Fire and rescue services need to take hose, pumps, tools and medical supplies to places that a vehicle can't reach. They want a heavy-lift hexacopter drone, a six-rotor aircraft that carries its load slung close under the body. The services fly and maintain their machines themselves and pay for every repair. A tipped landing should therefore cost one replaceable unit, and a failed motor must be changed at the station with hand tools and no soldering.

The drone travels in a van with other equipment. Two people carry it to the take-off point and rig it by hand, in gloves, without tools, and it must not be possible to rig it wrongly. It works in steady rain and lands on grass, gravel and tarmac. The pilot must be able to tell nose from tail at a distance. The crew needs a way to make the aircraft safe on the ground, and a remote stop that works even if the autopilot has failed.

| Need | Target or limit |
|---|---|
| Payload | 35 kg |
| Motor-to-motor diagonal, to suit existing take-off platforms | 1,900 mm nominal |
| Hover with full load, landing with 20 % charge | at least 10 min |
| Mass ready to fly, without load | at most 40 kg |
| One motor lost with full load | controlled descent |
| Wind | up to 12 m/s |
| Loaded touchdown | up to 0.8 m/s |
| Packed, propellers fitted | within 900 x 900 x 900 mm; anything taken off, up to 1.4 m long |
| Free room for the load | 300 wide x 320 long x 300 mm high |
| Existing accessory plates | four M6 on a 200 mm square |
| Volume | 200 a year |
| Price | 30,000 euros without batteries; a complete spare for one rotor position, 1,500 euros |

## Design

**1. Lift, and lift with a dead motor**

My mass budget is 30 kg ready to fly. Adding up the pieces in the materials chosen below gives nearer 34.5 kg, still to be weighed. I size the flight loads for the heavier figure, about 69 kg with payload.

- Hover: 69 x 9.81 / 6 = 113 N a rotor.
- One motor out: the opposite one is throttled back too, so four carry 169 N each.
- Full throttle: 210 N a rotor. An arm's proof load is one and a half times that, rounded up to 320 N.

The diagonal puts neighbouring propeller hubs about 945 mm apart. A 34 inch propeller leaves about 80 mm between tips. At 36 inches only 30 mm is left. At 30 inches the disc area falls by 22 % and hover power rises by about 13 %.

The motor is a bought 107 x 51 mm outrunner driving the propeller directly, rated at 6.2 N m with a 9 N m peak. A loaded hover takes 4.9 N m. With a motor out it takes 9 x 169 / 210 = 7.2 N m, which is over the rating and so only for a short descent.

**2. Arms that leave the body**

Folding doesn't fit the van. From joint to pod end an arm is 727 mm, and the joint stands 554 mm above the ground. Folded down, the arm hits the ground; folded up, it reaches 1.28 m; folded sideways, it ends almost 790 mm from the middle. So the arms pull out, and a damaged one is exchanged whole.

Each arm ends in a 42 mm aluminium spigot that slides into a socket. At full throttle the joint sees 210 N x 0.657 m = 138 N m, and the spigot carries this. Two toggle latches only draw the shoulder home: 0.4 mm of stretch at 420 N/mm is about 170 N each.

A blind-mate connector closes in the same stroke. Two tangs, 17 and 14 mm wide, clock the arm before the contacts meet and take the rotor's tilting moment in wind. A coding screw stops an arm with the wrong direction of rotation.

**3. An arm cheap enough to replace**

A hand-laid carbon arm would be light, but 1,200 a year would take up much of the price. I use two injection mouldings in glass-filled nylon, bonded round a bought carbon tube, 40 mm outside and 38 inside. One pair of moulds serves all six positions. The two nose arms are painted red.

At the proof load the tube bears 320 N x 567 mm / 1,165 mm³ = 156 MPa where the spigot's tail ends. Without the tube, a nylon shell of 6 GPa would bend more than 8 mm at the tip in a hover.

**4. A frame that bears the load and a skin that doesn't**

A structural carbon shell would again cost laminating hours. Instead the 6061-T6 sockets stand between a 2 mm floor and a 3 mm top ring, tied by six trussed webs. Floor, ring and webs are 7075-T6. At the proof load the arm's moment becomes a push and pull of about 3 kN in floor and ring. The skin is formed polycarbonate. It has to keep its shape, keep out rain and carry light fittings such as the masts and the radio.

Twelve aluminium pillars reach from the floor through the belly, so the gear bolts to metal. Four of them are the M6 accessory points.

**5. Energy and its faults**

Four 44.4 V, 15 Ah packs supply a loaded hover of about 230 A: 60 Ah x 0.8 / 230 A = 12.5 min. If one pack drops out, the others carry 77 A each, under their 100 A fuses. A three-pack craft would barely reach ten minutes and would overload its fuses after losing one.

Each arm has its own 80 A fuse, so a short there leaves the others live. Power and throttle leads run inside the spar. Mast leads run down the rods and enter through grommets.

The receiver's kill output shorts the throttle lines without passing through the flight controller. A latching button switches the packs on the ground.

**6. Landing with 35 kg underneath**

I size the gear for 1 m/s. My estimate is 5.5 kN at the skids, to be confirmed by a drop test. Sprung legs would add joints to maintain, so foam sleeves and bending tubes take the energy.

- Hoops: 20 x 2 mm, 6061-T6, at an estimated 200 to 225 MPa.
- Skids: 20 x 2.5 mm, 6061-T6.
- Payload rails: 20 x 2 mm. They may reach 400 MPa, so they are 7075-T6.

The foam gives 7 mm before the metal tees reach the ground. Dragging the loaded craft at a friction of 0.5 puts about 170 N into each side, and a brace shares it between the two legs.

**Making 200 a year**

- Shell halves and lid: thermoformed. Both shell halves and the lid are open at their widest edge, so they leave a simple mould.
- Arm halves and collars: injection moulded, with draft and core-formed holes.
- Floor, ring, webs, decks, bulkheads and vents: laser-cut aluminium, with precise holes drilled in jigs.
- Belly plate and cover: cut phenolic laminate.
- Sockets, spigots, tees, clamps, hangers, pillars and propeller adapters: machined aluminium.
- Hoops and skids: bent tube. Rails, braces and cross tube: sawn and drilled.
- Mast feet, battery stops and radio bracket: printed nylon, because a few hundred don't pay for moulds.
- Bought: motors, controllers, propellers, packs, connectors, latches, spars and avionics.

**Assembly and service**

1. Bond spigot, spar and arm halves in one fixture, so that arms interchange.
2. Screw motor and controller to the bulkhead and lower them into the pod. Plug in the arm's leads from below and fit the vent.
3. Build sockets, webs, ring and decks on the floor. Bond this frame into the lower shell, then bond on the upper shell.
4. Fit the power board through the belly and close the cover.
5. Bolt on hoops, braces, skids and rails.
6. Slide in the arms, screw on the latches and set their nuts.
7. Fit the packs and check the motors' directions, then fit lid and propellers.

For a motor change, four pod screws free the vent. The supply plug comes off and the drive lifts out.

**Check against the brief**

The changes called for below aren't in the model that follows yet, and they hold up its release.

| Target | Verdict |
|---|---|
| Payload 35 kg | Thrust met: 1,250 N upward against 677 N of weight; rails to be proved by the drop test |
| Diagonal 1,900 mm | Met: 1,907 mm at arm height, 1,889 mm at the propellers |
| Hover 10 min | To be tested; 12.5 min calculated |
| Mass 40 kg | To be weighed; estimate 34.5 kg, over my own 30 kg budget |
| Motor lost | To be tested; four motors run about a sixth over their rating |
| Wind 12 m/s | To be tested; the arm root is sized at 15 m/s |
| Touchdown 0.8 m/s | To be tested, on grass, gravel and tarmac; sized at 1 m/s |
| Packed size | Met: about 755 x 755 x 805 mm; an arm with propeller is 1.2 m |
| Load room | Met: about 490 x 400 x 376 mm |
| Accessory points | Thread and spacing met; a flat plate needs spacers of about 15 mm to clear the inner gear bolts; no load rating worked out yet |
| Rigging by hand | To be tested in gloves, as must the carry by two people; a new arm may need its latch nuts reset, which takes a tool, so the tolerance from shoulder to keeper must be worked out to let every arm latch at one setting |
| No wrong rigging | Missed in part: roll and rotor direction are keyed, but a red arm also fits a white arm's socket of the same direction; the nose sockets and red arms need coding positions of their own, one for each direction. Nothing yet prevents a take-off with a latch open either; each latch needs a switch that the flight controller reads before it arms |
| Nose told from tail | To be tested; it relies on the red arms being in their places |
| Tipped landing costs one unit | Missed by the sum: an arm is exchanged whole, but its socket must survive, and the frame yields at 320 x 503 / 380 = 424 N on the tip, with only 206 MPa in the tube. The frame must be strengthened, as 380 MPa is an estimate, and the arm needs a weak section that breaks well above 320 N and well before the frame yields, to be tested |
| Motor change without soldering | Met if spare motors are stocked with their plug fitted; the motor and supply leads are plugged |
| Rain | To be tested |
| Remote stop and ground safing | Remote stop missed in part: its signal bypasses the flight controller, but the receiver takes its power from it and must have a regulator of its own instead; ground safing to be tested |
| Price of craft and spare | Not costed yet, and both prices must be worked out before release; formed skins, shared arm moulds and laser-cut plates serve it |

Weak spots, which I accept only where no change or test is called for:

- Hoops and skids have little in hand at 1 m/s, and worn foam must be replaced. A landing with sideways drift isn't worked out. It must be worked out and drop-tested.
- The frame may reach about 380 MPa at the proof load, against a yield of 503.
- The shell is bonded for good, so a damaged socket is a factory repair, though the services maintain their machines themselves. This stays open: the seam, collars, pillars and webs, which are all bonded, need joints that can be undone, sealed where they meet the skin, or the buyer must be asked whether a factory repair will do.
- Cords that steady the load pass over the skin's stubs, so they may only be drawn hand-tight.
- Full throttle exceeds the fuses' continuous ratings and is for seconds only. The flight controller must cut it back before a fuse can open.
- A kill output that fails "on" would stop all rotors. It needs two switches in series, each with its own receiver output and tested before flight.
- The ground button lies inside the ring of rotors, so turning rotors must be stopped by radio. The remote stop must stay on until the crew is clear, and keep its setting if the radio link is lost; the flight controller must then stop the rotors, but only on the ground.

design.py (build123d, millimetres) builds the pieces and their assembly, and ends with product, the parts list, where each made piece names the folder of its shop programs. Its other words: bodies: what moves as one, the first standing still; joins: how the copies of a body hold; joints: a tree, each at 0 in the pose drawn; stops: copies that meet at the end of a range; cables: drawn only; order: each copy with the way it comes from, and how far; show: about six seconds of the product at work; bends: pressed aside as the other moves; carries: the load of its use; yearly: how many are made in a year; spec: the ratings, loads, sizes and flows of such a product; drives: what moves each axis; tools: tool points with their payload; balances: it walks, flies, swims or balances. Part 1 of 4:

FILE: design.py
"""Heavy-lift hexacopter: a domed shell on an aluminium frame, six pull-out arms with a motor in each pod, and tube skids."""

import functools
import math

from build123d import *
from build123d.topology.shape_core import SkipClean


# ---------------------------------------------------------------- layout; the nose is toward +y
ARMS = 6
RED_ARMS = (1, 2)  # the two arms at the nose
SEAM_Z = 554  # the shell's seam above the ground; heights in the body count from it
JOINT_R = 300  # where an arm meets its stub
ARM_RISE = 6
ARM_LENGTH = 657  # joint to motor axis
BLADE_AZIMUTHS = (68, 40, 115, 0, 38, 171)

# ---------------------------------------------------------------- shell
BODY_R, DOME_H, BELLY_Z = 240, 162, -92
FLANK_R, BELLY_EDGE_R = 118, 12
CROWN_R = ((BODY_R - FLANK_R) ** 2 + DOME_H**2 - FLANK_R**2) / (2 * (DOME_H - FLANK_R))  # tangent to the flank
SHELL, LID_T, SEAM_GAP = 2, 1.35, 0.18
STRIP_R, STRIP_SPAN, STRIP_H, STRIP_T = BODY_R - SHELL - 0.35, 23, 16, 1  # laps the seam inside, between two stubs
STUB_ROOT = (170, 76, 80, 116)  # radius, width, depth of the upper half's oval, depth of the lower half's
STUB_END, STUB_BLEND = 292, 50
NOTCH_W, NOTCH_R, NOTCH_CORNER = 19, 262, 3.5  # lets the latch seat through
LEDGE_Z, COAMING_R, COAMING_LEAN, HATCH_R, LID_LIFT = 80, 199, 17, 182, 1  # the lid's seat
FOAM_W, FOAM_T, COVER_GAP = 4, 2, 1.4  # the tape that seals lid and belly cover inside their fasteners, squeezed 30 %
LID_STUDS, LID_STUD_TILT, LID_FOAM_TILT, LID_STUD_HOLE, LID_CATCH_D = 6, 38.5, 37, 6, 8
WELL_NUT_D, WELL_NUT_FLANGE = 8, 1.6
BELLY_PLATE_R, BELLY_PLATE_T = 190, 0.5
BELLY_OPENING_R, COVER_FOAM_R, COVER_SCREW_R, COVER_R, COVER_T = 97, 100, 108, 114, 1.5  # the power board comes out here
COVER_SCREWS, BREATHER_D, BREATHER_HOLE = 8, 19, 9

# ---------------------------------------------------------------- arm; x runs out along it from the joint
ARM_ROWS = ((0, 56, 73), (300, 52, 60), (637, 47, 50))  # x, width, depth
POD_OUTLINE = ((40, -33), (56, -30), (66, -19), (69.5, 0), (68.5, 18), (65.5, 33), (61.5, 42), (56.5, 47), (52, 49))
POD_BLEND = 32
ARM_WALL, DRAFT = 1.8, 1
POD_MOUTH_D = 113
VENT_D, VENT_T, VENT_Z, AIR_HOLE_D = 86, 1.5, -33, 58
VENT_RINGS, VENT_SLOT = (9, 17, 25), 4.5
POD_SCREWS = tuple((x, y) for x in (-20, 20) for y in (-31, 31))
POD_SLEEVE_D, POD_SLEEVE_WALL, POD_BOSS_D, POD_RIB_T = 6, 0.8, 9.6, 1.4
SPAR_D, SPAR_WALL, SPAR_X, SPAR_L = 40, 1, 28.5, 570  # carries the arm's bending and twist from the pod to the spigot
BAND_SADDLE_X, RIB_T = (3, 10, 22), 1  # ribs bonded to the spigot
SPAR_SADDLE_X = (90, 190, 290, 380, 465, 540, 555, 570, 585)  # ribs bonded to the spar; the last dams the pod's rain
RIB_ROOT_R, BOSS_BLEND, RIB_RUN_OUT = ARM_WALL / 2, 1.5, 1  # ribs and bosses are rounded into the wall, and the rounds run out past the seam
LIP_H, LIP_T, LIP_LEAN, LIP_X, LIP_GAP = 4, 1, 5, (24, 562), 80  # the lower half laps into the upper
RIB_OVER_LIP = LIP_H + 0.5  # the upper half's ribs end here, clear of the lip
GATE_X, GATE_D, GATE_Z, DEGATE_D = 400, 4.2, 22.5, 5  # the sprue's stump, drilled back clear of the spar
KEEPER_SCREW_X, KEEPER_Z, KEEPER_NOSE_X = (10, 22), 38, 16

# ---------------------------------------------------------------- arm root
SOCKET_D, SOCKET_BORE, SOCKET_DEPTH, SOCKET_POCKET, SOCKET_L = 46, 42, 96, 38, 104
RIDGE_Z, RIDGE_R = 26, 10  # a ridge above and one below stiffen the tube, and their square ends stop the collar
SPIGOT_IN, SPIGOT_RIM, SPIGOT_OUT, SPIGOT_BORE, SPIGOT_PLAY = 90, 95, 90, 34, 0.06  # the plug plate's face and the nose's rim lie so far in
NOSE_BORE, NOSE_BORE_X, TAIL_BORE, TAIL_BORE_X, BORE_STEP_L, BAND_L = 37, 19, 35.5, 55, 3, 27
RELIEF_BORE, RELIEF_X = 38, ((-2, -53), (-67, -81))  # lightens the nose on each side of the seal; 90 MPa at the proof load
SEAL_X, SEAL_GROOVE_D, SEAL_GROOVE_W = -60, 39.5, 2
# two tangs on the spigot's rim run 12 mm into slots in the socket's foot: they clock the arm before the connector meets, and take the rotor's hub moment,
# 13 N m at 15 m/s, with 30 MPa on a flank and 80 at a root if one bears it all; the wide one, on +y, stops an upturned arm 14 mm out
TANG_W, TANG_TIP, TANG_ROOT_R, TANG_PLAY, TANG_LEAD_L, TANG_LEAD = (17, 14), 110, 1, 0.06, 2.5, 30
TANG_SLOT_Y, TANG_SLOT_H, TANG_SLOT_R, TANG_SLOT_DEPTH = 18.5, 8, 2.5, 12.5
PIN_GRIP = 0.02  # interference of pressed pins and of contacts
BUNG_T, LEAD_Y, LEAD_Z = 3, 8, -11
BUNG_HOLES = ((-LEAD_Y, LEAD_Z, 5), (LEAD_Y, LEAD_Z, 5), (0, LEAD_Z, 3))  # y, z and diameter of each lead's hole
PLUG_PLATE_D, PLUG_PLATE_T, PLUG_TAB_W, PLUG_TAB_R, PLUG_TAB_PLAY = 38, 3, 6, 20, 0.15
PLUG_BODY, PLUG_SCREW_Z, POLE_Y, POLE_D, RECEPTACLE_FLOAT = (24, 13), 12, 6, 6, 0.5
CODE_Y, CODE_Z, CODE_HOLE, CODE_SCREW_L = 9, -11.5, 4, 30  # +y for an anticlockwise rotor, -y for a clockwise one; the wrong arm stops 12 mm out
BLOCK_L, BLOCK_W, BLOCK_WALL, BLOCK_BLEND = 14, 52, 4, 1.5  # the socket's foot
BLOCK_X = BLOCK_L - BLOCK_WALL - SOCKET_L  # the foot's outer face
BLOCK_SCREW_Y, BLOCK_NOTCH_W, BLOCK_NOTCH_Z, BLOCK_NOTCH_R = 20, 13, 28, 5.5
DOWEL_Y, DOWEL_D, DOWEL_L, DOWEL_OUT, DOWEL_HOLE = 11.5, 4, 8, 2, 4.05  # two in the floor and two in the ring aim each socket and take its push
COLLAR_L, COLLAR_PLAY, GLUE_GAP = 18, 0.4, 0.2
ARM_SEAM = {1: SEAM_GAP, -1: 0}  # where the upper and the lower half end
LATCH_Z, LATCH_SEAT, LATCH_SCREW_X, LATCH_T = 41, (33, 18), (-19, -10), 1.2
HOOK_WIRE, HOOK_BOW, HOOK_DRAW = 2, 5.2, 0.4  # the hook's bowed legs stretch so far, at 420 N/mm; its nuts set that on the finished craft
HOOK_LEG_Y, HOOK_TAIL, TRUNNION, TRUNNION_Y = 11.2, 6, 4, 6.6
LEVER_PIN, HOOK_PIN, HOOK_BAR = (-4.5, 3.9), (-15, 3.2), (KEEPER_NOSE_X + HOOK_WIRE / 2 - HOOK_DRAW, 1.6)  # shut, the hook pulls 1.2 mm past the lever's centre
CATCH_PIN, CATCH_W = (-24.4, 2.7), 3.8
CATCH_SWING, LEVER_SWING, HOOK_SLACK, HOOK_SWING, ARM_STROKE = 35, 75, 55, 150, 125
LEVER_FREE, HOOK_FREE = 60, 42  # so far the hook's bar runs out level, under the keeper's lip

# ---------------------------------------------------------------- drive; z counts from the arm's middle
BULKHEAD_T, BULKHEAD_SIZE = 6, (62, 74)
MOTOR_D, MOTOR_H, MOTOR_RIM = 107, 51, 46
MOTOR_PCD, MOTOR_SLOTS, MOTOR_POLES, MOTOR_BEARING_Z = 50, 36, 42, (4, 28)
STACK_Z, STACK_L, COIL_END = 12, 26, 3
FLUX_RING_R, FLUX_RING_T = 52.5, 2  # the steel ring behind the magnets, sunk in the bell's skirt
ESC_SIZE, ESC_X, ESC_SCREW_Y, ESC_FIN_H, ESC_FIN_PITCH = (64, 44, 24), -8, 27, 8, 4
SUPPLY_PLUG_H, SUPPLY_PLUG_TAIL, SUPPLY_PLUG_LIFT = 9, 14, 1  # plugged through the air hole; it can back out so far before it meets the vent
PHASE_BODY, PHASE_PITCH, PHASE_D, PHASE_PLUG_L = (26, 12), 7.5, 5.5, 15
ADAPTER_H, ADAPTER_NECK, ADAPTER_SEAT, ADAPTER_SEAT_T = 19, 32, 50, 4
ADAPTER_HOLE, ADAPTER_HOLE_PCD = 6.5, 21.5  # four lighten it between the screws
PROP_PCD, PILOT_D, HUB_D, HUB_H, PROP_PLATE_D, PROP_PLATE_T = 23, 10, 60, 18, 40, 2.5
BLADE_ROWS = ((20, 38, 15, 0), (50, 46, 14, 12), (85, 64, 11, 24), (135, 78, 9, 19), (210, 72, 7, 13), (300, 56, 5, 9), (380, 38, 3.4, 7), (420, 22, 2.2, 6), (432, 8, 1.2, 6))  # radius, chord, thickness, twist
ADAPTER_Z = BULKHEAD_T + MOTOR_H
PROP_Z = ADAPTER_Z + ADAPTER_H

# ---------------------------------------------------------------- frame and electrics
PLATE_T, FLOOR_Z, RING_Z = 2, -46, 26  # top of the floor, underside of the ring
FLOOR_R, FLOOR_FLAT, FLOOR_HOLES = 216, 200, ((122, 122), (48, 131))  # the holes only lighten it
RING_RADII, RING_T = (185, 214), 3  # takes the arms' root moments as a push, 3.1 kN each at the proof load
WEB_R, WEB_L, WEB_BAR, WEB_TAB_L, WEB_TAB_PITCH, WEB_PLAY = 190, 156, 6, 24, 58, 0.2  # a truss between each two sockets keeps the ring from swaying on the floor
CABLE_DROP_R, FLOOR_GROMMET = 160, (25, 19, 31)  # hole, bore, flange
RAIL_X = 77.5
GEAR_BOLT_Y, PAYLOAD_SQUARE = (105, 165), 200
PILLAR_D, PILLAR_L = 10, FLOOR_Z - PLATE_T - BELLY_Z + BELLY_PLATE_T
PILLARS = (*((s * RAIL_X, t * y) for t in (-1, 1) for s in (-1, 1) for y in GEAR_BOLT_Y), *((s * PAYLOAD_SQUARE / 2, t * PAYLOAD_SQUARE / 2) for t in (-1, 1) for s in (-1, 1)))
PACK, PACK_CORNER, PACK_GAP = (70, 210, 120), 5, 0.5
STOP_L, STOP_H, STOP_T, STOP_RIB_L = 256, 30, 3, 30
PACK_X = [s * (STOP_T / 2 + (k + 0.5) * (PACK[0] + PACK_GAP)) for s, k in ((-1, 1), (-1, 0), (1, 0), (1, 1))]  # a pair on each side of the stops' ribs, free to grow 8 mm outward
PACKS_W = 2 * PACK_X[-1] + PACK[0]
PAD_SIZE, PAD_CORNER, PAD_X, PAD_Z, PAD_SQUEEZE = (122, 24, 8), 5, 66, 17, 1  # the upright pads hold packs from 208 to 216 long
STOP_Y = PACK[1] / 2 + PAD_SIZE[2] - PAD_SQUEEZE
STOP_SCREWS = tuple((x, STOP_Y + 5) for x in (-100, -30, 30, 100))
STRAP_W, STRAP_T, STRAP_Y, STRAP_SLOT = 25, 1.2, 78, 6  # a pad lies under each strap
STRAP_TUCK = PLATE_T + PAD_SIZE[2] + PACK_CORNER * (1 - math.tan(math.radians(22.5)))  # a strap leaves the floor so far under the outer packs, at 45 degrees
INLET_SIZE, INLET_X, INLET_Y, INLET_POLE, INLET_SCREW_X, INLET_FLANGE, INLET_H, INLET_PLUG_H = (38, 17), 31, 164, 9, 24, 4, 18, 20
LOOM_HOLE = (168, 48)
# a deck on each side of the packs, close on the top ring; sizes count from the craft's middle, for the right one
DECK_OUTLINE, DECK_T, DECK_CORNER = ((157, 51), (172, 51), (172, 97), (201, 97), (213, 74), (213, 64), (204, 52)), 1.5, 3
DECK_POSTS, DECK_POST_L, DECK_LUG_W = tuple((x, s * y) for s in (-1, 1) for x, y in ((165, 44), (207, 69))), 10, 10
DECK_Z = RING_Z + RING_T + DECK_POST_L
CONTROLLER, CONTROLLER_X, CONTROLLER_PLUG_PITCH = (44, 64, 20), 182, 11
# 70 g on four mounts of 0.15 N/mm ring at 15 Hz, half the 31 Hz at which the rotors turn in an empty hover
DAMPERS, DAMPER_D, DAMPER_H = tuple((x, y) for y in (-22, 22) for x in (-15, 15)), 10, 10
MODULE, MODULE_X, MODULE_Y, MODULE_SCREW_Y = (24, 40, 12), 187, 74, 14
MODULES = tuple((s * MODULE_X, t * MODULE_Y) for t in (1, -1) for s in (-1, 1))  # two 5 V regulators, the 12 V regulator, the receiver
BOARD_D, BOARD_T, BOARD_POST_L = 180, 2.4, 14
BOARD_Z = FLOOR_Z - PLATE_T - BOARD_POST_L  # the board's back; it hangs under the floor, with its plugs toward the belly cover
BOARD_SCREWS = tuple((x, y) for y in (-40, 40) for x in (-72, 72))
TERMINAL_R, TERMINAL_PITCH, TERMINAL_W, TERMINAL_H, THROTTLE_R = 76, 15, 10, 8, 55
TERMINAL_PINS, TERMINAL_PIN_D, TERMINAL_HOLE = (2.54, 2.54, 4, 4), 1.54, 1.45
FUSE_PITCH, FUSE_T, LUG_T, LUG_L, ARM_LUG_R, PACK_LUG_R = 30, 0.8, 1.5, 20, 3, 3.6  # MIDI fuse, ISO 8820-5 SF 30
FEED_AZIMUTHS, END_AZIMUTHS, FEED_JOIN_R = (0, 50, 130, 180, 230, 310), (90, 270), 120
# the six arms' circuits and the four packs': azimuth, and how many pitches to its left lie plus and minus
CIRCUITS = [*((azimuth, 0.5, -0.5) for azimuth in FEED_AZIMUTHS), *((azimuth, 0.5 * s, 1.5 * s) for azimuth in END_AZIMUTHS for s in (-1, 1))]
AUX_PLUGS, LOOM_PLUG, BUTTON_PLUG, KILL_PLUG, PACK_PLUG = ((-9, 26), (9, 26), (-9, -26), (9, -26)), (0, 0), (-25, -24), (25, -24), (63, 21)
SENSOR, SENSOR_WINDOW, SENSOR_Y, SENSOR_SCREW_X, SENSOR_PLUG = (50, 14, 36), (43, 9), 130, 19, (0, 35)

# ---------------------------------------------------------------- fittings on the shell
MAST_AZIMUTHS, MAST_TOPS, MAST_Z, MAST_R, MAST_D, MAST_WALL = (222, 67), (219, 236), 64, 236, 6, 1
FOOT_RISE, FOOT_SPAN, FOOT_T, FOOT_TOP = (30.5, 41), 7, 4, 84
FOOT_SCREWS = tuple((turn, rise) for turn in (-2.4, 2.4) for rise in (33, 38.5))
MAST_CAP_D, MAST_CAP_T, MAST_HUB_D, MAST_HUB_L = 42, 3, 11, 12
GNSS_D, GNSS_H = 56, 12
MAST_LEAD, SHELL_GROMMET = (6.5, 35), (8, 4, 11)  # azimuth past the mast and rise of the lead's hole; hole, bore, flange
RADIO, RADIO_R, RADIO_Z, RADIO_SCREW_X = (22, 60, 44), 255, -45, 18
BRACKET_RISE, BRACKET_SPAN = (-42, -24), 14
BRACKET_SCREWS = tuple((turn, rise) for turn in (-4, 4) for rise in (-37, -29))
RADIO_LEAD, BUTTON, BUTTON_D = (275, -10), (256, -35), 12
GUARD_D, GUARD_BORE, GUARD_H = 18, 14, 4.5  # the button lies sunk in a collar
TAIL = 270

# ---------------------------------------------------------------- landing gear; heights count from the ground
# a landing at 1 m/s with 35 kg is taken by the sleeves' firm foam, the hoops and the rails: 5.5 kN and 9 mm at the skids, 200 to 225 MPa in hoops and skids, 400 in the rails
TUBE_D, HOOP_WALL, SKID_WALL = 20, 2, 2.5
SLEEVE_D = 40
SKID_X, SKID_Z = 352, SLEEVE_D / 2
HOOP_Y, HOOP_Z, HOOP_BEND_R, LEG_LEAN = 212, 446, 90, 25
LEG_L = (HOOP_Z - SKID_Z) / math.cos(math.radians(LEG_LEAN))  # skid's axis to the hoop's corner
HOOP_CORNER_X = SKID_X - LEG_L * math.sin(math.radians(LEG_LEAN))
SKID_REAR, SKID_KNEE, SKID_TIP_L, SKID_UPTURN, SKID_BEND_R = -335, 305, 105, 28, 80
BRACE_D, BRACE_WALL, BRACE_UP = 16, 1, 232
CROSS_Y = 35
TUBE_PLAY = 0.1
TEE_FLOOR, TEE_SLIT, TEE_LUG = 13, 1.5, (10, 14)
SKID_TEE = dict(ring=26, width=26, neck=25, reach=40, bore=TUBE_D, bolt=4, bolt_at=28)
BRACE_TEE = dict(ring=26, width=22, neck=20.5, reach=33, bore=BRACE_D, bolt=3, bolt_at=24)
CLAMP_W, CLAMP_L, CLAMP_SCREW_Y, CLAMP_GAP = 18, 44, 16, 1
CLAMP_TAIL_T, CLAMP_SEAT = (7, 12), 8  # the tail's thickness at its inner and its outer bolt, and how far it is flat round each
CLAMP_H = SEAM_Z + BELLY_Z - BELLY_PLATE_T - HOOP_Z
RAIL_D, RAIL_WALL, RAIL_L, RAIL_DROP = 20, 2, 456, 32  # payload rails
HANGER_W, HANGER_T, HANGER_LUG, EYE_D, EYE_FLARE = 26, 13, (10, 47), 20.5, 1.5
EYE_DROP = RAIL_DROP - (EYE_D - RAIL_D) / 2  # the rail lies on the bottom of its eye
SLEEVE_GAP, SLEEVE_GRIP = 0.5, 0.6
SLEEVE_WALL = (SLEEVE_D - TUBE_D + SLEEVE_GRIP) / 2
SLEEVES = dict(
    heel=(SKID_REAR, -HOOP_Y - SKID_TEE["width"] / 2 - SLEEVE_GAP),
    rear=(-HOOP_Y + SKID_TEE["width"] / 2 + SLEEVE_GAP, CROSS_Y - BRACE_TEE["width"] / 2 - SLEEVE_GAP),
    front=(CROSS_Y + BRACE_TEE["width"] / 2 + SLEEVE_GAP, HOOP_Y - SKID_TEE["width"] / 2 - SLEEVE_GAP),
)
LOAD_SIZE, LOAD_Z, LOAD_SLING_Y, TAPE_T, LASHING_R = (315, 360), (264, 440), 62, 0.8, 256

CLEAR = {3: 3.4, 4: 4.5, 5: 5.5, 6: 6.6}  # clearance holes, ISO 273 medium
PITCH = {3: 0.5, 4: 0.7, 5: 0.8, 6: 1, BUTTON_D: 0.75}
PILOT = 2.3  # for 2.9 mm tapping screws
UP = (Align.CENTER, Align.CENTER, Align.MIN)
DOWN = (Align.CENTER, Align.CENTER, Align.MAX)

# ---------------------------------------------------------------- places
FLIP = Rot(180, 0, 0)
ALONG_X = Rot(0, 90, 0)
BODY = Pos(0, 0, SEAM_Z)
ROOT = Pos(JOINT_R, 0, 0) * Rot(0, -ARM_RISE, 0)
TURNS = [Rot(0, 0, 360 / ARMS * k) for k in range(ARMS)]
SECTOR = [BODY * turn for turn in TURNS]
ARM = [sector * ROOT for sector in SECTOR]
POD = [arm * Pos(ARM_LENGTH, 0, 0) for arm in ARM]
ROTOR = [pod * Rot(0, 0, azimuth - 360 / ARMS * k) for k, (pod, azimuth) in enumerate(zip(POD, BLADE_AZIMUTHS))]
SIDES = (Location(), FLIP)  # above and below an arm
ENDS = (Location(), Rot(0, 0, 180))  # nose and tail
CORNERS = [(s, t) for t in (-1, 1) for s in (-1, 1)]


def on_circle(diameter, count=4, start=45):
    return [(diameter / 2 * math.cos(a), diameter / 2 * math.sin(a)) for a in (math.radians(start + 360 / count * k) for k in range(count))]


def taper(height, degrees=DRAFT):
    return height * math.tan(math.radians(degrees))


def on_flank(azimuth, rise):
    """A place on the body's flank, with z pointing out of it."""
    return Rot(0, 0, azimuth) * Pos(BODY_R - FLANK_R, 0, 0) * Rot(0, 90 - rise, 0) * Pos(0, 0, FLANK_R)


def on_leg(side, y, up):
    """A place on a leg, so far up from the skid, with z pointing up the leg and x inboard."""
    return Pos(side * SKID_X, y, SKID_Z) * Rot(0, 0, 90 + 90 * side) * Rot(0, LEG_LEAN, 0) * Pos(0, 0, up)


def block_screw_r(z):
    """The radius at which the middle of a socket's foot meets the height z."""
    return JOINT_R + (BLOCK_X - BLOCK_L / 2) / math.cos(math.radians(ARM_RISE)) - z * math.tan(math.radians(ARM_RISE))


def block_holes(z, apart):
    return [turn * Pos(block_screw_r(z), y, 0) for turn in TURNS for y in (-apart, apart)]


BETWEEN = [turn * Rot(0, 0, 180 / ARMS) for turn in TURNS]
LID_STUD_PLACES = [Pos(0, 0, DOME_H - CROWN_R) * Rot(0, 0, 360 / LID_STUDS * k) * Rot(0, LID_STUD_TILT, 0) * Pos(0, 0, CROWN_R) for k in range(LID_STUDS)]
FOOT_SCREW_PLACES = [on_flank(azimuth + turn, rise) for azimuth in MAST_AZIMUTHS for turn, rise in FOOT_SCREWS]
BRACKET_SCREW_PLACES = [on_flank(TAIL + turn, rise) for turn, rise in BRACKET_SCREWS]
MAST_LEAD_PLACES = [on_flank(azimuth + MAST_LEAD[0], MAST_LEAD[1]) for azimuth in MAST_AZIMUTHS]
SENSOR_SCREWS = [(s * SENSOR_SCREW_X, t * SENSOR_Y) for s, t in CORNERS]
INLETS = [Rot(0, 0, azimuth) * Pos(INLET_Y, s * INLET_X, 0) * Rot(0, 0, 90 * s) for azimuth in END_AZIMUTHS for s in (-1, 1)]  # x points outboard, and plus lies inboard
INLET_SCREWS = [inlet * Pos(x, 0, 0) for inlet in INLETS for x in (-INLET_SCREW_X, INLET_SCREW_X)]
STOP_SCREW_PLACES = [end * Pos(*p) for end in ENDS for p in STOP_SCREWS]
FLOOR_PADS = [Pos(s * PAD_X, t * STRAP_Y, 0) for s, t in CORNERS]
STOP_PADS = [end * Pos(s * PAD_X, STOP_Y, PAD_Z) * Rot(90, 0, 0) for end in ENDS for s in (-1, 1)]
DECK_POST_PLACES = [end * Pos(*p) for end in ENDS for p in DECK_POSTS]
# each circuit's plus and minus, which take its lugs, and the terminal on the plus planes at its fuse's other end
TERMINALS = [[Rot(0, 0, azimuth) * Pos(r, left * TERMINAL_PITCH, 0) for r, left in ((TERMINAL_R, plus), (TERMINAL_R, minus), (TERMINAL_R - FUSE_PITCH, plus))] for azimuth, plus, minus in CIRCUITS]
THROTTLE_PLUGS = [Rot(0, 0, azimuth) * Pos(THROTTLE_R, -TERMINAL_PITCH / 2, 0) for azimuth in FEED_AZIMUTHS]
PACK_PLUGS = [Rot(0, 0, azimuth) * Pos(PACK_PLUG[0], s * PACK_PLUG[1], 0) for azimuth in END_AZIMUTHS for s in (-1, 1)]
COVER_HOLES = on_circle(2 * COVER_SCREW_R, COVER_SCREWS, 180 / COVER_SCREWS)
BELLY_HOLES = [*((p, PILLAR_D + 2 * GLUE_GAP) for p in PILLARS), *((p, WELL_NUT_D) for p in COVER_HOLES)]
FLOOR_GROMMETS = [*on_circle(2 * CABLE_DROP_R, ARMS, 0), *((s * LOOM_HOLE[0], t * LOOM_HOLE[1]) for s, t in CORNERS)]


def half_section(points):
    """A half section from (radius, height) points, to be revolved about z."""
    with BuildSketch(Plane.XZ) as section:
        with BuildLine():
            Polyline(*points, close=True)
        make_face()
    return section.sketch


def keyed_outline(size, grow=0):
    """A connector's section, chamfered toward +y so that it goes together one way only."""
    with BuildSketch() as outline:
        Rectangle(*size)
        chamfer(outline.vertices().group_by(Axis.Y)[-1], 4)
        fillet(outline.vertices(), 2.5)
        if grow:
            offset(amount=grow)
    return outline.sketch


def hollow_round(outside, wall, length):
    with BuildPart() as tube:
        with BuildSketch():
            Circle(outside / 2)
            Circle(outside / 2 - wall, mode=Mode.SUBTRACT)
        extrude(amount=length)
    return tube.part


# ================================================================ shell
def hull_section(side, inset):
    """The body's half section: the lid's seat on the upper half (side 1), the flat belly on the lower."""
    with BuildSketch(Plane.XZ) as section:
        SlotOverall(2 * BODY_R, 2 * FLANK_R)
        Rectangle(3 * BODY_R, 2 * (LEDGE_Z if side > 0 else -BELLY_Z), mode=Mode.INTERSECT)
        if side > 0:
            with BuildSketch(mode=Mode.PRIVATE) as coaming:
                with Locations((0, LEDGE_Z)):
                    Trapezoid(2 * COAMING_R, 26, 90 - COAMING_LEAN, align=(Align.CENTER, Align.MIN))
                with Locations((0, DOME_H - CROWN_R)):
                    Circle(CROWN_R - LID_T - COVER_GAP, mode=Mode.INTERSECT)
            add(coaming.sketch)
            fillet([v for v in section.vertices() if abs(abs(v.X) - COAMING_R) < 0.1 and v.Y > 0], 1.5)
            fillet([v for v in section.vertices() if v.Y > LEDGE_Z + 3 or v.Y > 0 and abs(v.X) > COAMING_R + 5], 2 * SHELL)
        else:
            fillet([v for v in section.vertices() if v.Y < -1], BELLY_EDGE_R)
        if inset:
            offset(amount=-inset)
        Rectangle(2 * BODY_R, 4 * FLANK_R, align=(Align.MIN, Align.CENTER), mode=Mode.INTERSECT)
    return section.sketch


def stub_size(radius, side):
    """Width and depth of a stub's oval at that radius."""
    share = (radius - STUB_ROOT[0]) / (JOINT_R - STUB_ROOT[0])
    root = (STUB_ROOT[1], STUB_ROOT[2 if side > 0 else 3])
    return [a + (b - a) * share for a, b in zip(root, ARM_ROWS[0][1:])]


@functools.cache
def hull_sector(side, inset):
    """A sixth of the upper or lower hull, with its stub blended in."""
    with BuildPart() as sector:
        revolve(hull_section(side, inset).rotate(Axis.Z, -180 / ARMS), Axis.Z, 360 / ARMS)
        for radius in (STUB_ROOT[0], STUB_END + 3):
            with BuildSketch(Plane.YZ.offset(radius)):
                Ellipse(*(size / 2 - inset for size in stub_size(radius, side)))
        loft(ruled=True)
        fillet([e for e in sector.edges() if e.geom_type == GeomType.BSPLINE and e.is_closed and (e @ 0).X < BODY_R + 1], STUB_BLEND + inset)
        split(bisect_by=Plane.XY.offset(side * SEAM_GAP / 2), keep=Keep.TOP if side > 0 else Keep.BOTTOM)
    return sector.part


def shell_half(side, holes):
    with BuildPart() as sector:
        add(hull_sector(side, 0))
        add(hull_sector(side, SHELL), mode=Mode.SUBTRACT)
        with BuildSketch():
            with Locations((STUB_END, 0)):
                Rectangle(20, 80, align=(Align.MIN, Align.CENTER))
            with Locations((NOTCH_R, 0)):
                RectangleRounded(45, NOTCH_W, NOTCH_CORNER, align=(Align.MIN, Align.CENTER))
        extrude(amount=FLANK_R, both=True, mode=Mode.SUBTRACT)
        Cylinder(HATCH_R if side > 0 else BELLY_OPENING_R, 3 * FLANK_R, rotation=(0, 0, 180), mode=Mode.SUBTRACT)
    with SkipClean(), BuildPart() as half:
        with PolarLocations(0, ARMS):
            add(sector.part)
        add(drills(holes), mode=Mode.SUBTRACT)
    return half.part


# (place, diameter) of the holes that are drilled square to each half's skin
UPPER_HOLES = [*((p * Pos(0, 0, -LID_T - COVER_GAP), LID_CATCH_D) for p in LID_STUD_PLACES), *((p, CLEAR[3]) for p in FOOT_SCREW_PLACES), *((p, SHELL_GROMMET[0]) for p in MAST_LEAD_PLACES)]
LOWER_HOLES = [*((p, CLEAR[3]) for p in BRACKET_SCREW_PLACES), (on_flank(*RADIO_LEAD), SHELL_GROMMET[0]), (on_flank(*BUTTON), BUTTON_D + 0.2), *((Pos(*p, BELLY_Z) * FLIP, d) for p, d in BELLY_HOLES)]


def drills(holes):
    with BuildPart() as bits:
        for place, diameter in holes:
            with Locations(place):
                Cylinder(diameter / 2, 4 * SHELL)
    return bits.part


def make_upper_shell():
    return shell_half(1, UPPER_HOLES)


def make_lower_shell():
    return shell_half(-1, LOWER_HOLES)


def make_seam_strip():
    """Bonded in the lower half, it guides the upper one and laps the seam"""
    with BuildPart() as strip:
        with BuildSketch(Plane.XZ):
            with Locations((STRIP_R, 0)):
                Rectangle(STRIP_T, STRIP_H, align=(Align.MAX, Align.CENTER))
        revolve(axis=Axis.Z, revolution_arc=STRIP_SPAN)
    return strip.part


def dome_section(inset, base):
    """Half the dome above the height base: the crown, and the flank that it runs into."""
    meet = math.degrees(math.atan2(CROWN_R - DOME_H, BODY_R - FLANK_R))
    with BuildSketch(Plane.XZ) as section:
        with BuildLine():
            flank = CenterArc((BODY_R - FLANK_R, 0), FLANK_R - inset, 0, meet)
            crown = CenterArc((0, DOME_H - CROWN_R), CROWN_R - inset, meet, 90 - meet)
            Polyline(crown @ 1, (0, 0), flank @ 0)
        make_face()
        with Locations((0, base)):
            Rectangle(2 * BODY_R, DOME_H, align=Align.MIN, mode=Mode.INTERSECT)
    return section.sketch


def make_lid():
    with BuildPart() as lid:
        revolve(dome_section(0, LEDGE_Z + LID_LIFT), Axis.Z)
        revolve(dome_section(LID_T, LEDGE_Z), Axis.Z, mode=Mode.SUBTRACT)
        add(drills([(place, LID_STUD_HOLE) for place in LID_STUD_PLACES]), mode=Mode.SUBTRACT)
    return lid.part


def make_lid_foam():
    """Lies on the coaming's crown, drawn at its free height."""
    with BuildPart() as foam:
        with BuildSketch(Plane.XZ):
            with Locations(Pos(0, DOME_H - CROWN_R) * Rot(0, 0, -LID_FOAM_TILT) * Pos(0, CROWN_R - LID_T - COVER_GAP)):
                Rectangle(FOAM_W, FOAM_T, align=(Align.CENTER, Align.MIN))
        revolve(axis=Axis.Z)
    return foam.part


def make_cover_foam():
    return hollow_round(2 * COVER_FOAM_R + FOAM_W, FOAM_W, FOAM_T)


def make_belly_plate():
    with BuildPart() as plate:
        with BuildSketch():
            Circle(BELLY_PLATE_R)
            Circle(BELLY_OPENING_R, mode=Mode.SUBTRACT)
            for place, diameter in BELLY_HOLES:
                with Locations(place):
                    Circle(diameter / 2, mode=Mode.SUBTRACT)
        extrude(amount=BELLY_PLATE_T)
    return plate.part


def make_belly_cover():
    with BuildPart() as cover:
        with BuildSketch():
            Circle(COVER_R)
            Circle(BREATHER_HOLE / 2, mode=Mode.SUBTRACT)
            with Locations(COVER_HOLES):
                Circle(CLEAR[4] / 2, mode=Mode.SUBTRACT)
        extrude(amount=COVER_T)
    return cover.part


def flank_pad(rises, span):
    """A pad that lies on the body's flank between two rises, span degrees wide."""
    with BuildSketch(Plane.XZ) as section:
        with Locations((BODY_R - FLANK_R, 0)):
            Circle(FLANK_R + FOOT_T)
            Polygon((0, 0), *(Vector(2 * FLANK_R, 0).rotate(Axis.Z, rise) for rise in rises), align=None, mode=Mode.INTERSECT)
    with BuildPart() as pad:
        revolve(section.sketch.rotate(Axis.Z, -span / 2), Axis.Z, span)
    return pad.part


def make_mast_foot():
    with BuildPart() as foot:
        add(flank_pad(FOOT_RISE, FOOT_SPAN))
        with Locations((MAST_R, 0, MAST_Z - 3)):
            Cylinder(MAST_D, FOOT_TOP - MAST_Z + 3, align=UP)
            with Locations((0, 0, 2)):
                Box(24, 8, 14, align=(Align.MAX, Align.CENTER, Align.MIN))
        Torus(BODY_R - FLANK_R, FLANK_R, rotation=(0, 0, 180), mode=Mode.SUBTRACT)
        with Locations((MAST_R, 0, FOOT_TOP)):
            CounterSinkHole(MAST_D / 2 + GLUE_GAP, MAST_D / 2 + 0.7, FOOT_TOP - MAST_Z, 90)
        with Locations([on_flank(*spot) for spot in FOOT_SCREWS]):
            Cylinder(CLEAR[3] / 2, 3 * FOOT_T, mode=Mode.SUBTRACT)
    return foot.part


def make_rear_mast_rod():
    return hollow_round(MAST_D, MAST_WALL, MAST_TOPS[0] - MAST_Z)


def make_front_mast_rod():
    return hollow_round(MAST_D, MAST_WALL, MAST_TOPS[1] - MAST_Z)


MAST_CAP_OUTLINE = [(MAST_HUB_D / 2 - 0.5, -MAST_HUB_L), (MAST_HUB_D / 2, 0.5 - MAST_HUB_L), (MAST_HUB_D / 2, -3), (MAST_HUB_D / 2 + 3, 0), (MAST_CAP_D / 2, 0), (MAST_CAP_D / 2, MAST_CAP_T)]


def make_mast_cap():
    with BuildPart() as cap:
        revolve(half_section([(0, -MAST_HUB_L), *MAST_CAP_OUTLINE, (0, MAST_CAP_T)]), Axis.Z)
        with Locations((0, 0, -MAST_HUB_L)):
            Hole(MAST_D / 2 + 0.05, MAST_HUB_L)
    return cap.part


def make_radio_bracket():
    reach = RADIO_R + RADIO[0] / 2
    with BuildPart() as bracket:
        add(flank_pad(BRACKET_RISE, BRACKET_SPAN))
        with Locations((reach, 0, RADIO_Z)):
            Box(45, RADIO[1], 4, align=(Align.MAX, Align.CENTER, Align.MAX))
        for y in (-RADIO[1] / 2 + 3, RADIO[1] / 2):
            with BuildSketch(Plane.XZ.offset(-y)):
                Polygon((reach - 12, RADIO_Z - 3), (reach - 60, RADIO_Z - 3), (reach - 60, RADIO_Z - 35), (reach - 52, RADIO_Z - 35), align=None)
            extrude(amount=3, dir=(0, -1, 0))
        Torus(BODY_R - FLANK_R, FLANK_R, rotation=(0, 0, 180), mode=Mode.SUBTRACT)
        with Locations([on_flank(*spot) for spot in BRACKET_SCREWS]):
            Cylinder(CLEAR[3] / 2, 3 * FOOT_T, mode=Mode.SUBTRACT)
        with Locations([(RADIO_R, y, RADIO_Z) for y in (-RADIO_SCREW_X, RADIO_SCREW_X)]):
            Hole(CLEAR[3] / 2, 5)
    return bracket.part


# ================================================================ frame
def frame_holes(z):
    """What floor and ring have alike: holes for the sockets' screws and dowels, and slots for the webs' tabs."""
    with BuildSketch() as holes:
        for apart, diameter in ((BLOCK_SCREW_Y, CLEAR[6]), (DOWEL_Y, DOWEL_HOLE)):
            with Locations(block_holes(z, apart)):
                Circle(diameter / 2)
        with Locations([between * Pos(WEB_R, 0, 0) for between in BETWEEN]):
            with GridLocations(0, WEB_TAB_PITCH, 1, 3):
                Rectangle(PLATE_T + WEB_PLAY, WEB_TAB_L + WEB_PLAY)
    return holes.sketch


def make_battery_floor():
    holes, inlet = frame_holes(FLOOR_Z), keyed_outline(INLET_SIZE, 0.3)
    with BuildPart() as floor:
        with BuildSketch():
            RegularPolygon(FLOOR_FLAT, ARMS, major_radius=False)
            Circle(FLOOR_R, mode=Mode.INTERSECT)
            with PolarLocations(FLOOR_R - 20, ARMS):
                RectangleRounded(40, BLOCK_W + 6, 6)
            with Locations([(x, 0) for x in PACK_X]):
                RectangleRounded(56, 114, 14, mode=Mode.SUBTRACT)
            with Locations(*FLOOR_GROMMETS, *((s * x, t * y) for x, y in FLOOR_HOLES for s, t in CORNERS)):
                Circle(FLOOR_GROMMET[0] / 2, mode=Mode.SUBTRACT)
            with GridLocations(PACKS_W - 2 * STRAP_TUCK + STRAP_SLOT, 2 * STRAP_Y, 2, 2):
                RectangleRounded(STRAP_SLOT, STRAP_W + 2, 1, mode=Mode.SUBTRACT)
            with Locations(INLETS):
                add(inlet, mode=Mode.SUBTRACT)
            for places, screw in ((PILLARS, 6), (BOARD_SCREWS, 3), (SENSOR_SCREWS, 3), (INLET_SCREWS, 3), (STOP_SCREW_PLACES, 3)):
                with Locations(*places):
                    Circle(CLEAR[screw] / 2, mode=Mode.SUBTRACT)
            add(holes, mode=Mode.SUBTRACT)
        extrude(amount=PLATE_T)
    return floor.part


def make_top_ring():
    holes = frame_holes(RING_Z)
    with BuildPart() as ring:
        with BuildSketch():
            Circle(RING_RADII[1])
            Circle(RING_RADII[0], mode=Mode.SUBTRACT)
            for place in DECK_POST_PLACES:  # a lug for each of the decks' posts
                SlotCenterPoint((place.position + place.position.normalized() * sum(RING_RADII) / 2) / 2, place.position, DECK_LUG_W)
            with Locations(DECK_POST_PLACES):
                Circle(CLEAR[3] / 2, mode=Mode.SUBTRACT)
            add(holes, mode=Mode.SUBTRACT)
        extrude(amount=RING_T)
    return ring.part


def make_shear_web():
    """Four diagonals in a frame, tabbed and bonded into floor and ring; y points up."""
    high, bay = RING_Z - FLOOR_Z - WEB_PLAY, (WEB_L - WEB_BAR) / 4
    slope = math.degrees(math.atan2(high - WEB_BAR, bay))
    with BuildSketch() as windows:
        Rectangle(WEB_L - 2 * WEB_BAR, high - 2 * WEB_BAR)
        for k in range(4):
            with Locations(((k - 1.5) * bay, 0)):
                Rectangle(2 * high, WEB_BAR, rotation=-slope * (-1) ** k, mode=Mode.SUBTRACT)
        fillet(windows.vertices(), 3)
    with BuildPart() as web:
        with BuildSketch():
            Rectangle(WEB_L, high)
            with GridLocations(WEB_TAB_PITCH, 0, 3, 1):
                Rectangle(WEB_TAB_L, high + 2 * PLATE_T)
            add(windows.sketch, mode=Mode.SUBTRACT)
        extrude(amount=PLATE_T)
    return web.part


BLOCK_TAPS, BLOCK_DOWELS = ([ROOT.inverse() * Pos(block_screw_r(z), y, z) * side for z, side in zip((RING_Z, FLOOR_Z), SIDES) for y in (-apart, apart)] for apart in (BLOCK_SCREW_Y, DOWEL_Y))
BLOCK_THREAD, DOWEL_DEPTH = (6, 12, 15), DOWEL_L - DOWEL_OUT + 1  # size, tapped and drilled depth
SOCKET_LEAD_IN = 0.7
SOCKET_TAPS = [*((0, z) for z in (-PLUG_SCREW_Z, PLUG_SCREW_Z)), *((y, CODE_Z) for y in (-CODE_Y, CODE_Y))]  # y and z


def socket_window():
    return keyed_outline(PLUG_BODY, RECEPTACLE_FLOAT + 0.1)


def tang_slots():
    with BuildSketch() as slots:
        for width, s in zip(TANG_W, (1, -1)):
            with Locations((s * TANG_SLOT_Y, 0)):
                RectangleRounded(TANG_SLOT_H, width, TANG_SLOT_R)
    return slots.sketch


def ridged_section():
    """The socket's tube behind the collar, with a ridge above and one below."""
    lean = math.degrees(math.acos((SOCKET_D / 2 - RIDGE_R) / (RIDGE_Z - RIDGE_R)))
    root, crest = Vector(0, SOCKET_D / 2).rotate(Axis.Z, -lean), Vector(0, RIDGE_Z - RIDGE_R) + Vector(0, RIDGE_R).rotate(Axis.Z, -lean)
    with BuildSketch() as section:
        with BuildLine():
            for turn in (1, -1):
                ThreePointArc(turn * Vector(root.X, -root.Y), (turn * SOCKET_D / 2, 0), turn * root)
                Line(turn * root, turn * crest)
                ThreePointArc(turn * crest, (0, turn * RIDGE_Z), turn * Vector(-crest.X, crest.Y))
                Line(turn * Vector(-crest.X, crest.Y), turn * Vector(-root.X, root.Y))
        make_face()
    return section.sketch


def make_socket():
    """A tube at the arm's rise, in one piece with the foot that stands between floor and ring; x is the arm's axis, 0 at the mouth."""
    (thread, tapped_depth, drilled_depth), window, shoulder = BLOCK_THREAD, socket_window(), -LATCH_SEAT[0]
    ridges, slots = Plane.YZ.offset(shoulder) * ridged_section(), Plane.YZ.offset(BLOCK_X - BLOCK_L) * tang_slots()
    with BuildPart() as socket:
        with Locations((BLOCK_X, 0, 0)):
            Box(BLOCK_L, BLOCK_W, 2 * BLOCK_W, align=(Align.MAX, Align.CENTER, Align.CENTER))
        for place in (BLOCK_TAPS[0], BLOCK_TAPS[-1]):
            split(bisect_by=Plane(place), keep=Keep.BOTTOM)
        extrude(ridges, shoulder - BLOCK_X, dir=(-1, 0, 0))
        fillet(next(face for face in socket.faces() if face.inner_wires()).inner_wires()[0].edges(), BLOCK_BLEND)
        with BuildSketch(Plane.YZ):
            Circle(SOCKET_D / 2)
        extrude(amount=shoulder)
        with Locations(ALONG_X):
            CounterSinkHole(SOCKET_BORE / 2, SOCKET_BORE / 2 + SOCKET_LEAD_IN, SOCKET_DEPTH, 60)
            Hole(SOCKET_POCKET / 2, SOCKET_L)
        extrude(slots, TANG_SLOT_DEPTH, dir=(1, 0, 0), mode=Mode.SUBTRACT)
        with BuildSketch(Plane.YZ):
            add(window)
            with Locations(SOCKET_TAPS):
                Circle(1.5)
            with GridLocations(0, 2 * BLOCK_NOTCH_Z + BLOCK_W, 1, 2):
                RectangleRounded(BLOCK_NOTCH_W, BLOCK_W, BLOCK_NOTCH_R)
        extrude(amount=BLOCK_X - BLOCK_L, mode=Mode.SUBTRACT)
        with Locations(BLOCK_TAPS):
            Hole(thread / 2, tapped_depth)
            Hole((thread - PITCH[thread]) / 2, drilled_depth)
        with Locations(BLOCK_DOWELS):
            Hole((DOWEL_D - PIN_GRIP) / 2, DOWEL_DEPTH)
    return socket.part


def stub_oval(radius, inset):
    with BuildSketch(Plane.YZ.offset(radius - JOINT_R)) as oval:
        with BuildLine():
            for side in (1, -1):
                width, depth = stub_size(radius, side)
                EllipticalCenterArc((0, 0), width / 2 - inset, depth / 2 - inset, start_angle=90 - 90 * side, arc_size=180)
        make_face()
    return oval.sketch


LEVEL = Rot(0, ARM_RISE, 0)  # the body's frame, seen from an arm
COLLAR_BACK = Plane(LEVEL * Plane.YZ.offset(STUB_END + GLUE_GAP - JOINT_R).location)  # the flange's back, and the mould's parting


@functools.cache
def collar_outside():
    """The flange that ends the stub, the plug behind it and the two latch seats."""
    back, (long, wide) = STUB_END + GLUE_GAP, LATCH_SEAT
    with BuildPart() as seats:
        for plane, width in ((Plane.YZ.offset(-long), wide - 5), (Plane.YZ.offset(2.5 - long), wide - 0.8), (COLLAR_BACK, wide), (Plane.YZ.offset(-1), wide - 0.4)):
            with BuildSketch(plane):
                Rectangle(width, 2 * LATCH_Z + 2)
        loft(ruled=True)
        Box(3 * long, 2 * wide, 2 * LATCH_Z, mode=Mode.INTERSECT)
    with BuildPart() as outside:
        loft([LEVEL * stub_oval(back, 0), Pos(-GLUE_GAP, 0, 0) * stub_oval(JOINT_R, 0)])
        loft([LEVEL * stub_oval(back, SHELL + COLLAR_PLAY), Pos(-COLLAR_L, 0, 0) * LEVEL * stub_oval(back, SHELL + COLLAR_PLAY + taper(COLLAR_L))])
        add(seats.part)
    return outside.part


def collar_bore():
    with BuildPart() as bore:
        with Locations(Rot(0, -90, 0)):
            Cone(SOCKET_D / 2 + 0.15, SOCKET_D / 2 + 0.15 + taper(40, 0.6), 40, align=UP)
    return bore.part


def collar_lobes(*sections):
    """A crescent on each side of the latch seats, through (plane, half width, half depth, start in y)."""
    with BuildPart() as lobes:
        for plane, width, depth, start in sections:
            with BuildSketch(plane):
                Ellipse(width, depth)
                with Locations((start, 0)):
                    Rectangle(width, 2 * depth, align=(Align.MIN, Align.CENTER), mode=Mode.INTERSECT)
        loft()
        mirror(about=Plane.XZ)
    return lobes.part


def collar_pockets():
    """Cores the plug and the seats out from behind"""
    with BuildPart() as pockets:
        with BuildSketch(Plane.YZ.offset(-LATCH_SEAT[0] - 1)):
            with GridLocations(9, LATCH_Z + 15, 2, 2):
                RectangleRounded(3.8, 20.4, 0.7)
        extrude(amount=LATCH_SEAT[0] - 2, taper=0.6)
        add(collar_lobes((Plane(Pos(-COLLAR_L - 2, 0, 0) * COLLAR_BACK.location), 22.7, 31.8, 8.8), (COLLAR_BACK, 22.4, 31.5, 9.1)))
    return pockets.part


def collar_recess():
    """Cores the flange out from the joint's face; the flats beside the seats lean 4 degrees and more, as the mould shuts on them"""
    return collar_lobes((COLLAR_BACK.offset(2.5), 25.3, 33.2, 9.1), (Plane.YZ.offset(1), 25.5, 34, 8.5))


def collar_pilots():
    with BuildPart() as pilots:
        with Locations([side * Pos(x, 0, LATCH_Z) for side in SIDES for x in LATCH_SCREW_X]):
            Cone(PILOT / 2, PILOT / 2 + taper(11, 0.6), 11, align=DOWN)
    return pilots.part

def make_collar():
    """Fills a stub's mouth round the socket and carries the two latches; their seats butt against the socket's ridges. x is the arm's axis."""
    with BuildPart() as collar:
        add(collar_outside())
        for core in (collar_bore(), collar_pockets(), collar_recess(), collar_pilots()):
            add(core, mode=Mode.SUBTRACT)
    return collar.part


PILLAR_THREAD = (6, 15, 18)  # size, tapped and drilled depth


def make_pillar():
    """Reaches from the floor through the belly, so that the gear is bolted to metal; four on a 200 mm square stay open below as M6 payload points."""
    thread, depth, drilled = PILLAR_THREAD
    with BuildPart() as pillar:
        Cylinder(PILLAR_D / 2, PILLAR_L, align=UP)
        chamfer(pillar.edges().filter_by(GeomType.CIRCLE), 0.4)
        with Locations(Pos(0, 0, PILLAR_L), FLIP):
            Hole(thread / 2, depth)
            Hole((thread - PITCH[thread]) / 2, drilled)
    return pillar.part


DAMPER_PLACES = [(CONTROLLER_X + x, y) for x, y in DAMPERS]
MODULE_SCREWS = [(x, y + s * MODULE_SCREW_Y) for x, y in MODULES for s in (-1, 1)]


def make_deck():
    """Stiff on its short posts, it rings at 380 Hz, well above the blades' 63 to 130. Both decks are alike, and the left one's middle is spare."""
    with BuildPart() as deck:
        with BuildSketch() as plate:
            Polygon(*((x, -y) for x, y in DECK_OUTLINE), *reversed(DECK_OUTLINE), align=None)
            fillet(plate.vertices(), DECK_CORNER)
            with Locations(*DECK_POSTS, *DAMPER_PLACES, *((x, y) for x, y in MODULE_SCREWS if x > 0)):
                Circle(CLEAR[3] / 2, mode=Mode.SUBTRACT)
        extrude(amount=DECK_T)
    return deck.part


def make_battery_stop():
    """A fence across the ends of the four packs, which two pads face, and a rib between the inner packs; it stands as on the floor."""
    with BuildPart() as stop:
        with BuildSketch():
            with Locations((0, STOP_Y)):
                Rectangle(STOP_L, STOP_T, align=(Align.CENTER, Align.MIN))
                Rectangle(STOP_T, STOP_RIB_L, align=(Align.CENTER, Align.MAX))
        extrude(amount=STOP_H)
        chamfer(stop.edges().group_by(Axis.Z)[-1], 1)
        with BuildSketch():
            with Locations([(x, STOP_Y) for x, _ in STOP_SCREWS]):
                RectangleRounded(8, 13, 2, align=(Align.CENTER, Align.MIN))
        extrude(amount=STOP_H - 10)
        with Locations(*STOP_SCREWS):
            Hole(PILOT / 2, 13)
    return stop.part


def make_battery_pad():
    with BuildPart() as pad:
        with BuildSketch():
            RectangleRounded(*PAD_SIZE[:2], PAD_CORNER)
        extrude(amount=PAD_SIZE[2])
    return pad.part


def make_power_board():
    with BuildPart() as board:
        with BuildSketch():
            Circle(BOARD_D / 2)
            with Locations(*BOARD_SCREWS):
                Circle(1.6, mode=Mode.SUBTRACT)
        extrude(amount=BOARD_T)
        with Locations([FLIP * p * FLIP for circuit in TERMINALS for p in circuit]):
            with GridLocations(*TERMINAL_PINS):
                Hole(TERMINAL_HOLE / 2, 2 * BOARD_T)
    return board.part


# ================================================================ arm
def pod_section(inset):
    outline = Edge.make_spline([Vector(*p) for p in POD_OUTLINE], [Vector(1, 0), Vector(-1, 0.3)])
    with BuildSketch(Plane.XZ) as section:
        with BuildLine():
            spots = [k / 24 for k in range(25)]
            side = Spline([outline @ u + (outline % u).rotate(Axis.Z, 90) * inset for u in spots], tangents=[outline % 0, outline % 1])
            Polyline(side @ 1, (0, (side @ 1).Y), (0, (side @ 0).Y), side @ 0)
        make_face()
    return section.sketch


@functools.cache
def arm_form(inset):
    """The arm blended into its pod: the outside, or the room inside the wall."""
    with BuildPart() as form:
        for x, width, depth in ARM_ROWS:
            with BuildSketch(Plane.YZ.offset(x)):
                Ellipse(width / 2 - inset, depth / 2 - inset)
        loft()
        revolve(Pos(ARM_LENGTH, 0, 0) * pod_section(inset), Axis((ARM_LENGTH, 0, 0), (0, 0, 1)))
        fillet([e for e in form.edges() if ARM_LENGTH - 72 < e.bounding_box().min.X and e.bounding_box().max.X < ARM_LENGTH - 50], POD_BLEND + inset)
    return form.part


def lip_section(wall):
    """The lip and its foot, inside a wall whose outside lies so far from the middle."""
    root, foot = wall - ARM_WALL - GLUE_GAP, 20
    tip = root - taper(LIP_H, LIP_LEAN)
    with BuildSketch() as section:
        Polygon((wall, -foot), (wall, 0), (root, 0), (tip, LIP_H), (tip - LIP_T, LIP_H), (tip - LIP_T - taper(LIP_H + foot), -foot), align=None)
    return section.sketch


@functools.cache
def arm_lip():
    """Runs along both sides of the arm, and round the pod but for LIP_GAP degrees"""
    sections, pod_r = [Plane.YZ.offset(x) * lip_section(width / 2) for x, width, _ in (ARM_ROWS[0], ARM_ROWS[-1])], max(r for r, _ in POD_OUTLINE)
    round_pod = Plane.XZ * lip_section(pod_r)
    with BuildPart() as ring:
        revolve(round_pod.rotate(Axis.Z, LIP_GAP / 2 - 180), Axis.Z, 360 - LIP_GAP)
        with BuildSketch(Plane.XY.offset(LIP_H)):
            Polygon((0, 0), *(Vector(-2 * pod_r, 0).rotate(Axis.Z, s * (LIP_GAP / 2 + 1)) for s in (-1, 1)), align=None)
        extrude(amount=-30, taper=DRAFT, mode=Mode.SUBTRACT)
    with BuildPart() as lip:
        loft(sections, ruled=True)
        mirror(about=Plane.XZ)
        for x, s in zip(LIP_X, (1, -1)):
            split(bisect_by=Plane((x, 0, 0), z_dir=(s, 0, -taper(1))), keep=Keep.TOP)
        with Locations((ARM_LENGTH, 0, 0)):
            add(ring.part)
    return lip.part


def lip_above_seam():
    with BuildPart() as lip:
        add(arm_lip())
        split(bisect_by=Plane.XY, keep=Keep.TOP)
    return lip.part


def arm_ribs(side):
    """Saddles and keeper-screw bosses of the half on that side; they narrow toward the seam."""
    high = ARM_ROWS[0][2] / 2
    with BuildPart() as saddles:
        with BuildSketch(Plane.XZ):
            for x in (*BAND_SADDLE_X, *SPAR_SADDLE_X):
                low = RIB_OVER_LIP if side > 0 and LIP_X[0] < x < LIP_X[1] else -2 * RIB_RUN_OUT
                root = RIB_T / 2 + taper(high - low, 0.6)
                with Locations((x, 0)):
                    Polygon((-RIB_T / 2, low), (RIB_T / 2, low), (root, high), (-root, high), align=None)
        extrude(amount=high, both=True)
        with Locations([(x, 0, 0) for x in KEEPER_SCREW_X]):
            Cone(3.2, 3.2 + taper(high), high, align=UP)
        with Locations(ALONG_X):
            Hole(SOCKET_D / 2 + GLUE_GAP, SPAR_X)
            Hole(SPAR_D / 2 + GLUE_GAP, ARM_LENGTH)
    return SIDES[side < 0] * saddles.part


def sprue_stump(side):
    with BuildPart() as stump:
        with Locations(SIDES[side < 0] * Pos(GATE_X, 0, GATE_Z)):
            Cone(GATE_D / 2, GATE_D / 2 + taper(10), 10, align=UP)
            Cone(DEGATE_D / 2, 0, taper(DEGATE_D / 2, 31), align=UP, mode=Mode.SUBTRACT)
    return stump.part


def pod_bosses():
    """The four bosses under the bulkhead, each tied to the pod's wall by a rib."""
    high = ARM_ROWS[0][2] / 2
    with BuildPart() as boss:
        Cone(POD_BOSS_D / 2, POD_BOSS_D / 2 + taper(high), high, align=UP)
        Wedge(high, high, POD_RIB_T, 0, -taper(high, 0.6), high, POD_RIB_T + taper(high, 0.6), rotation=(90, 0, 0), align=(Align.MIN, Align.MIN, Align.CENTER))
        fillet(boss.edges().filter_by(GeomType.LINE, reverse=True).filter_by(GeomType.CIRCLE, reverse=True), BOSS_BLEND)
    with BuildPart() as bosses:
        with Locations([Pos(ARM_LENGTH + x, y, 2 * RIB_RUN_OUT) * FLIP * Rot(0, 0, math.degrees(math.atan2(-y, x))) for x, y in POD_SCREWS]):
            add(boss.part)
    return bosses.part


@functools.cache
def arm_openings(side):
    """Screw holes, and the pod's mouth above or its air hole below; the core forms them, so they widen toward the seam."""
    with BuildPart() as openings:
        with Locations(SIDES[side < 0]):
            with Locations([(x, 0, SOCKET_D / 2 - 2) for x in KEEPER_SCREW_X]):
                Cone(CLEAR[3] / 2 + taper(19, 0.6), CLEAR[3] / 2, 19, rotation=(0, 0, 50), align=UP)
        with Locations((ARM_LENGTH, 0, 0)):
            if side > 0:
                with Locations((0, 0, 38)):
                    Cone(POD_MOUTH_D / 2 + 0.3, POD_MOUTH_D / 2 - 0.2, 14, align=UP)
            else:
                with Locations((0, 0, VENT_Z + VENT_T)):
                    Cylinder(AIR_HOLE_D / 2, 4 * ARM_WALL)
                with Locations([(x, y, 1) for x, y in POD_SCREWS]):
                    Cone(POD_SLEEVE_D / 2 + 0.05, POD_SLEEVE_D / 2 + 0.4, 35, align=DOWN)
    return openings.part


@functools.cache
def arm_outside(side):
    """The solid half on that side, with the keeper's seat, the vent's recess and a drafted root face."""
    with BuildPart() as half:
        add(arm_form(0))
        for z, grow in ((KEEPER_Z, 0), (KEEPER_Z - 5, 1.5)):
            with BuildSketch(Plane.XY.offset(side * z)):
                with Locations((sum(KEEPER_SCREW_X) / 2, 0)):
                    RectangleRounded(22 + grow, 11 + grow, 3 + grow / 2)
        loft(ruled=True)
        if side < 0:
            with Locations((ARM_LENGTH, 0, VENT_Z + VENT_T)):
                Cone(VENT_D / 2 + 1, VENT_D / 2 + 0.3, 4, align=DOWN, mode=Mode.SUBTRACT)
        split(bisect_by=Plane.XY.offset(ARM_SEAM[side]), keep=Keep.TOP if side > 0 else Keep.BOTTOM)
        split(bisect_by=Plane((0.2, 0, 0), z_dir=(1, 0, -side * taper(1))), keep=Keep.TOP)
    return half.part


@functools.cache
def arm_room(side):
    """The room in the half on that side, round its ribs and bosses."""
    run_out = Plane((0, 0, -side * RIB_RUN_OUT), z_dir=(0, 0, side))
    with BuildPart() as room:
        add(arm_form(ARM_WALL))
        split(bisect_by=run_out, keep=Keep.TOP)
        if side < 0:
            with Locations((ARM_LENGTH, 0, VENT_Z + VENT_T + ARM_WALL)):
                Cone(VENT_D / 2 + 4, VENT_D / 2 + 2, 8, align=DOWN, mode=Mode.SUBTRACT)
        add([arm_ribs(side), pod_bosses()] if side < 0 else arm_ribs(side), mode=Mode.SUBTRACT)
        roots = [e for e in room.edges(Select.NEW) if side * e.center().Z > 0]
        fillet([e for e in roots if not math.isclose(e.center().Z, RIB_OVER_LIP, abs_tol=0.01)], RIB_ROOT_R)
        add(sprue_stump(side), mode=Mode.SUBTRACT)
        if side < 0:
            add(arm_lip(), mode=Mode.SUBTRACT)
    return room.part


def arm_half(side):
    with BuildPart() as half:
        add(arm_outside(side))
        add(arm_room(side), mode=Mode.SUBTRACT)
        add(arm_openings(side), mode=Mode.SUBTRACT)
        if side < 0:
            add(lip_above_seam())
    return half.part


def make_arm_top():
    return arm_half(1)


def make_arm_bottom():
    return arm_half(-1)


def make_spar():
    return hollow_round(SPAR_D, SPAR_WALL, SPAR_L)


LAND_R, BAND_R, TAIL_R, SEAT_R = (SOCKET_BORE - SPIGOT_PLAY) / 2, SOCKET_D / 2, SPAR_D / 2 - SPAR_WALL - GLUE_GAP, PLUG_PLATE_D / 2 + 0.1
SPIGOT_NOSE = [(LAND_R - 0.7, -TANG_TIP), (LAND_R, 2 - TANG_TIP), (LAND_R, 0), (BAND_R, 0)]
SPIGOT_TAIL = [(BAND_R, BAND_L), (TAIL_R + 1, BAND_L), (TAIL_R, BAND_L + 1), (TAIL_R, SPIGOT_OUT - 1.5), (TAIL_R - 0.4, SPIGOT_OUT)]
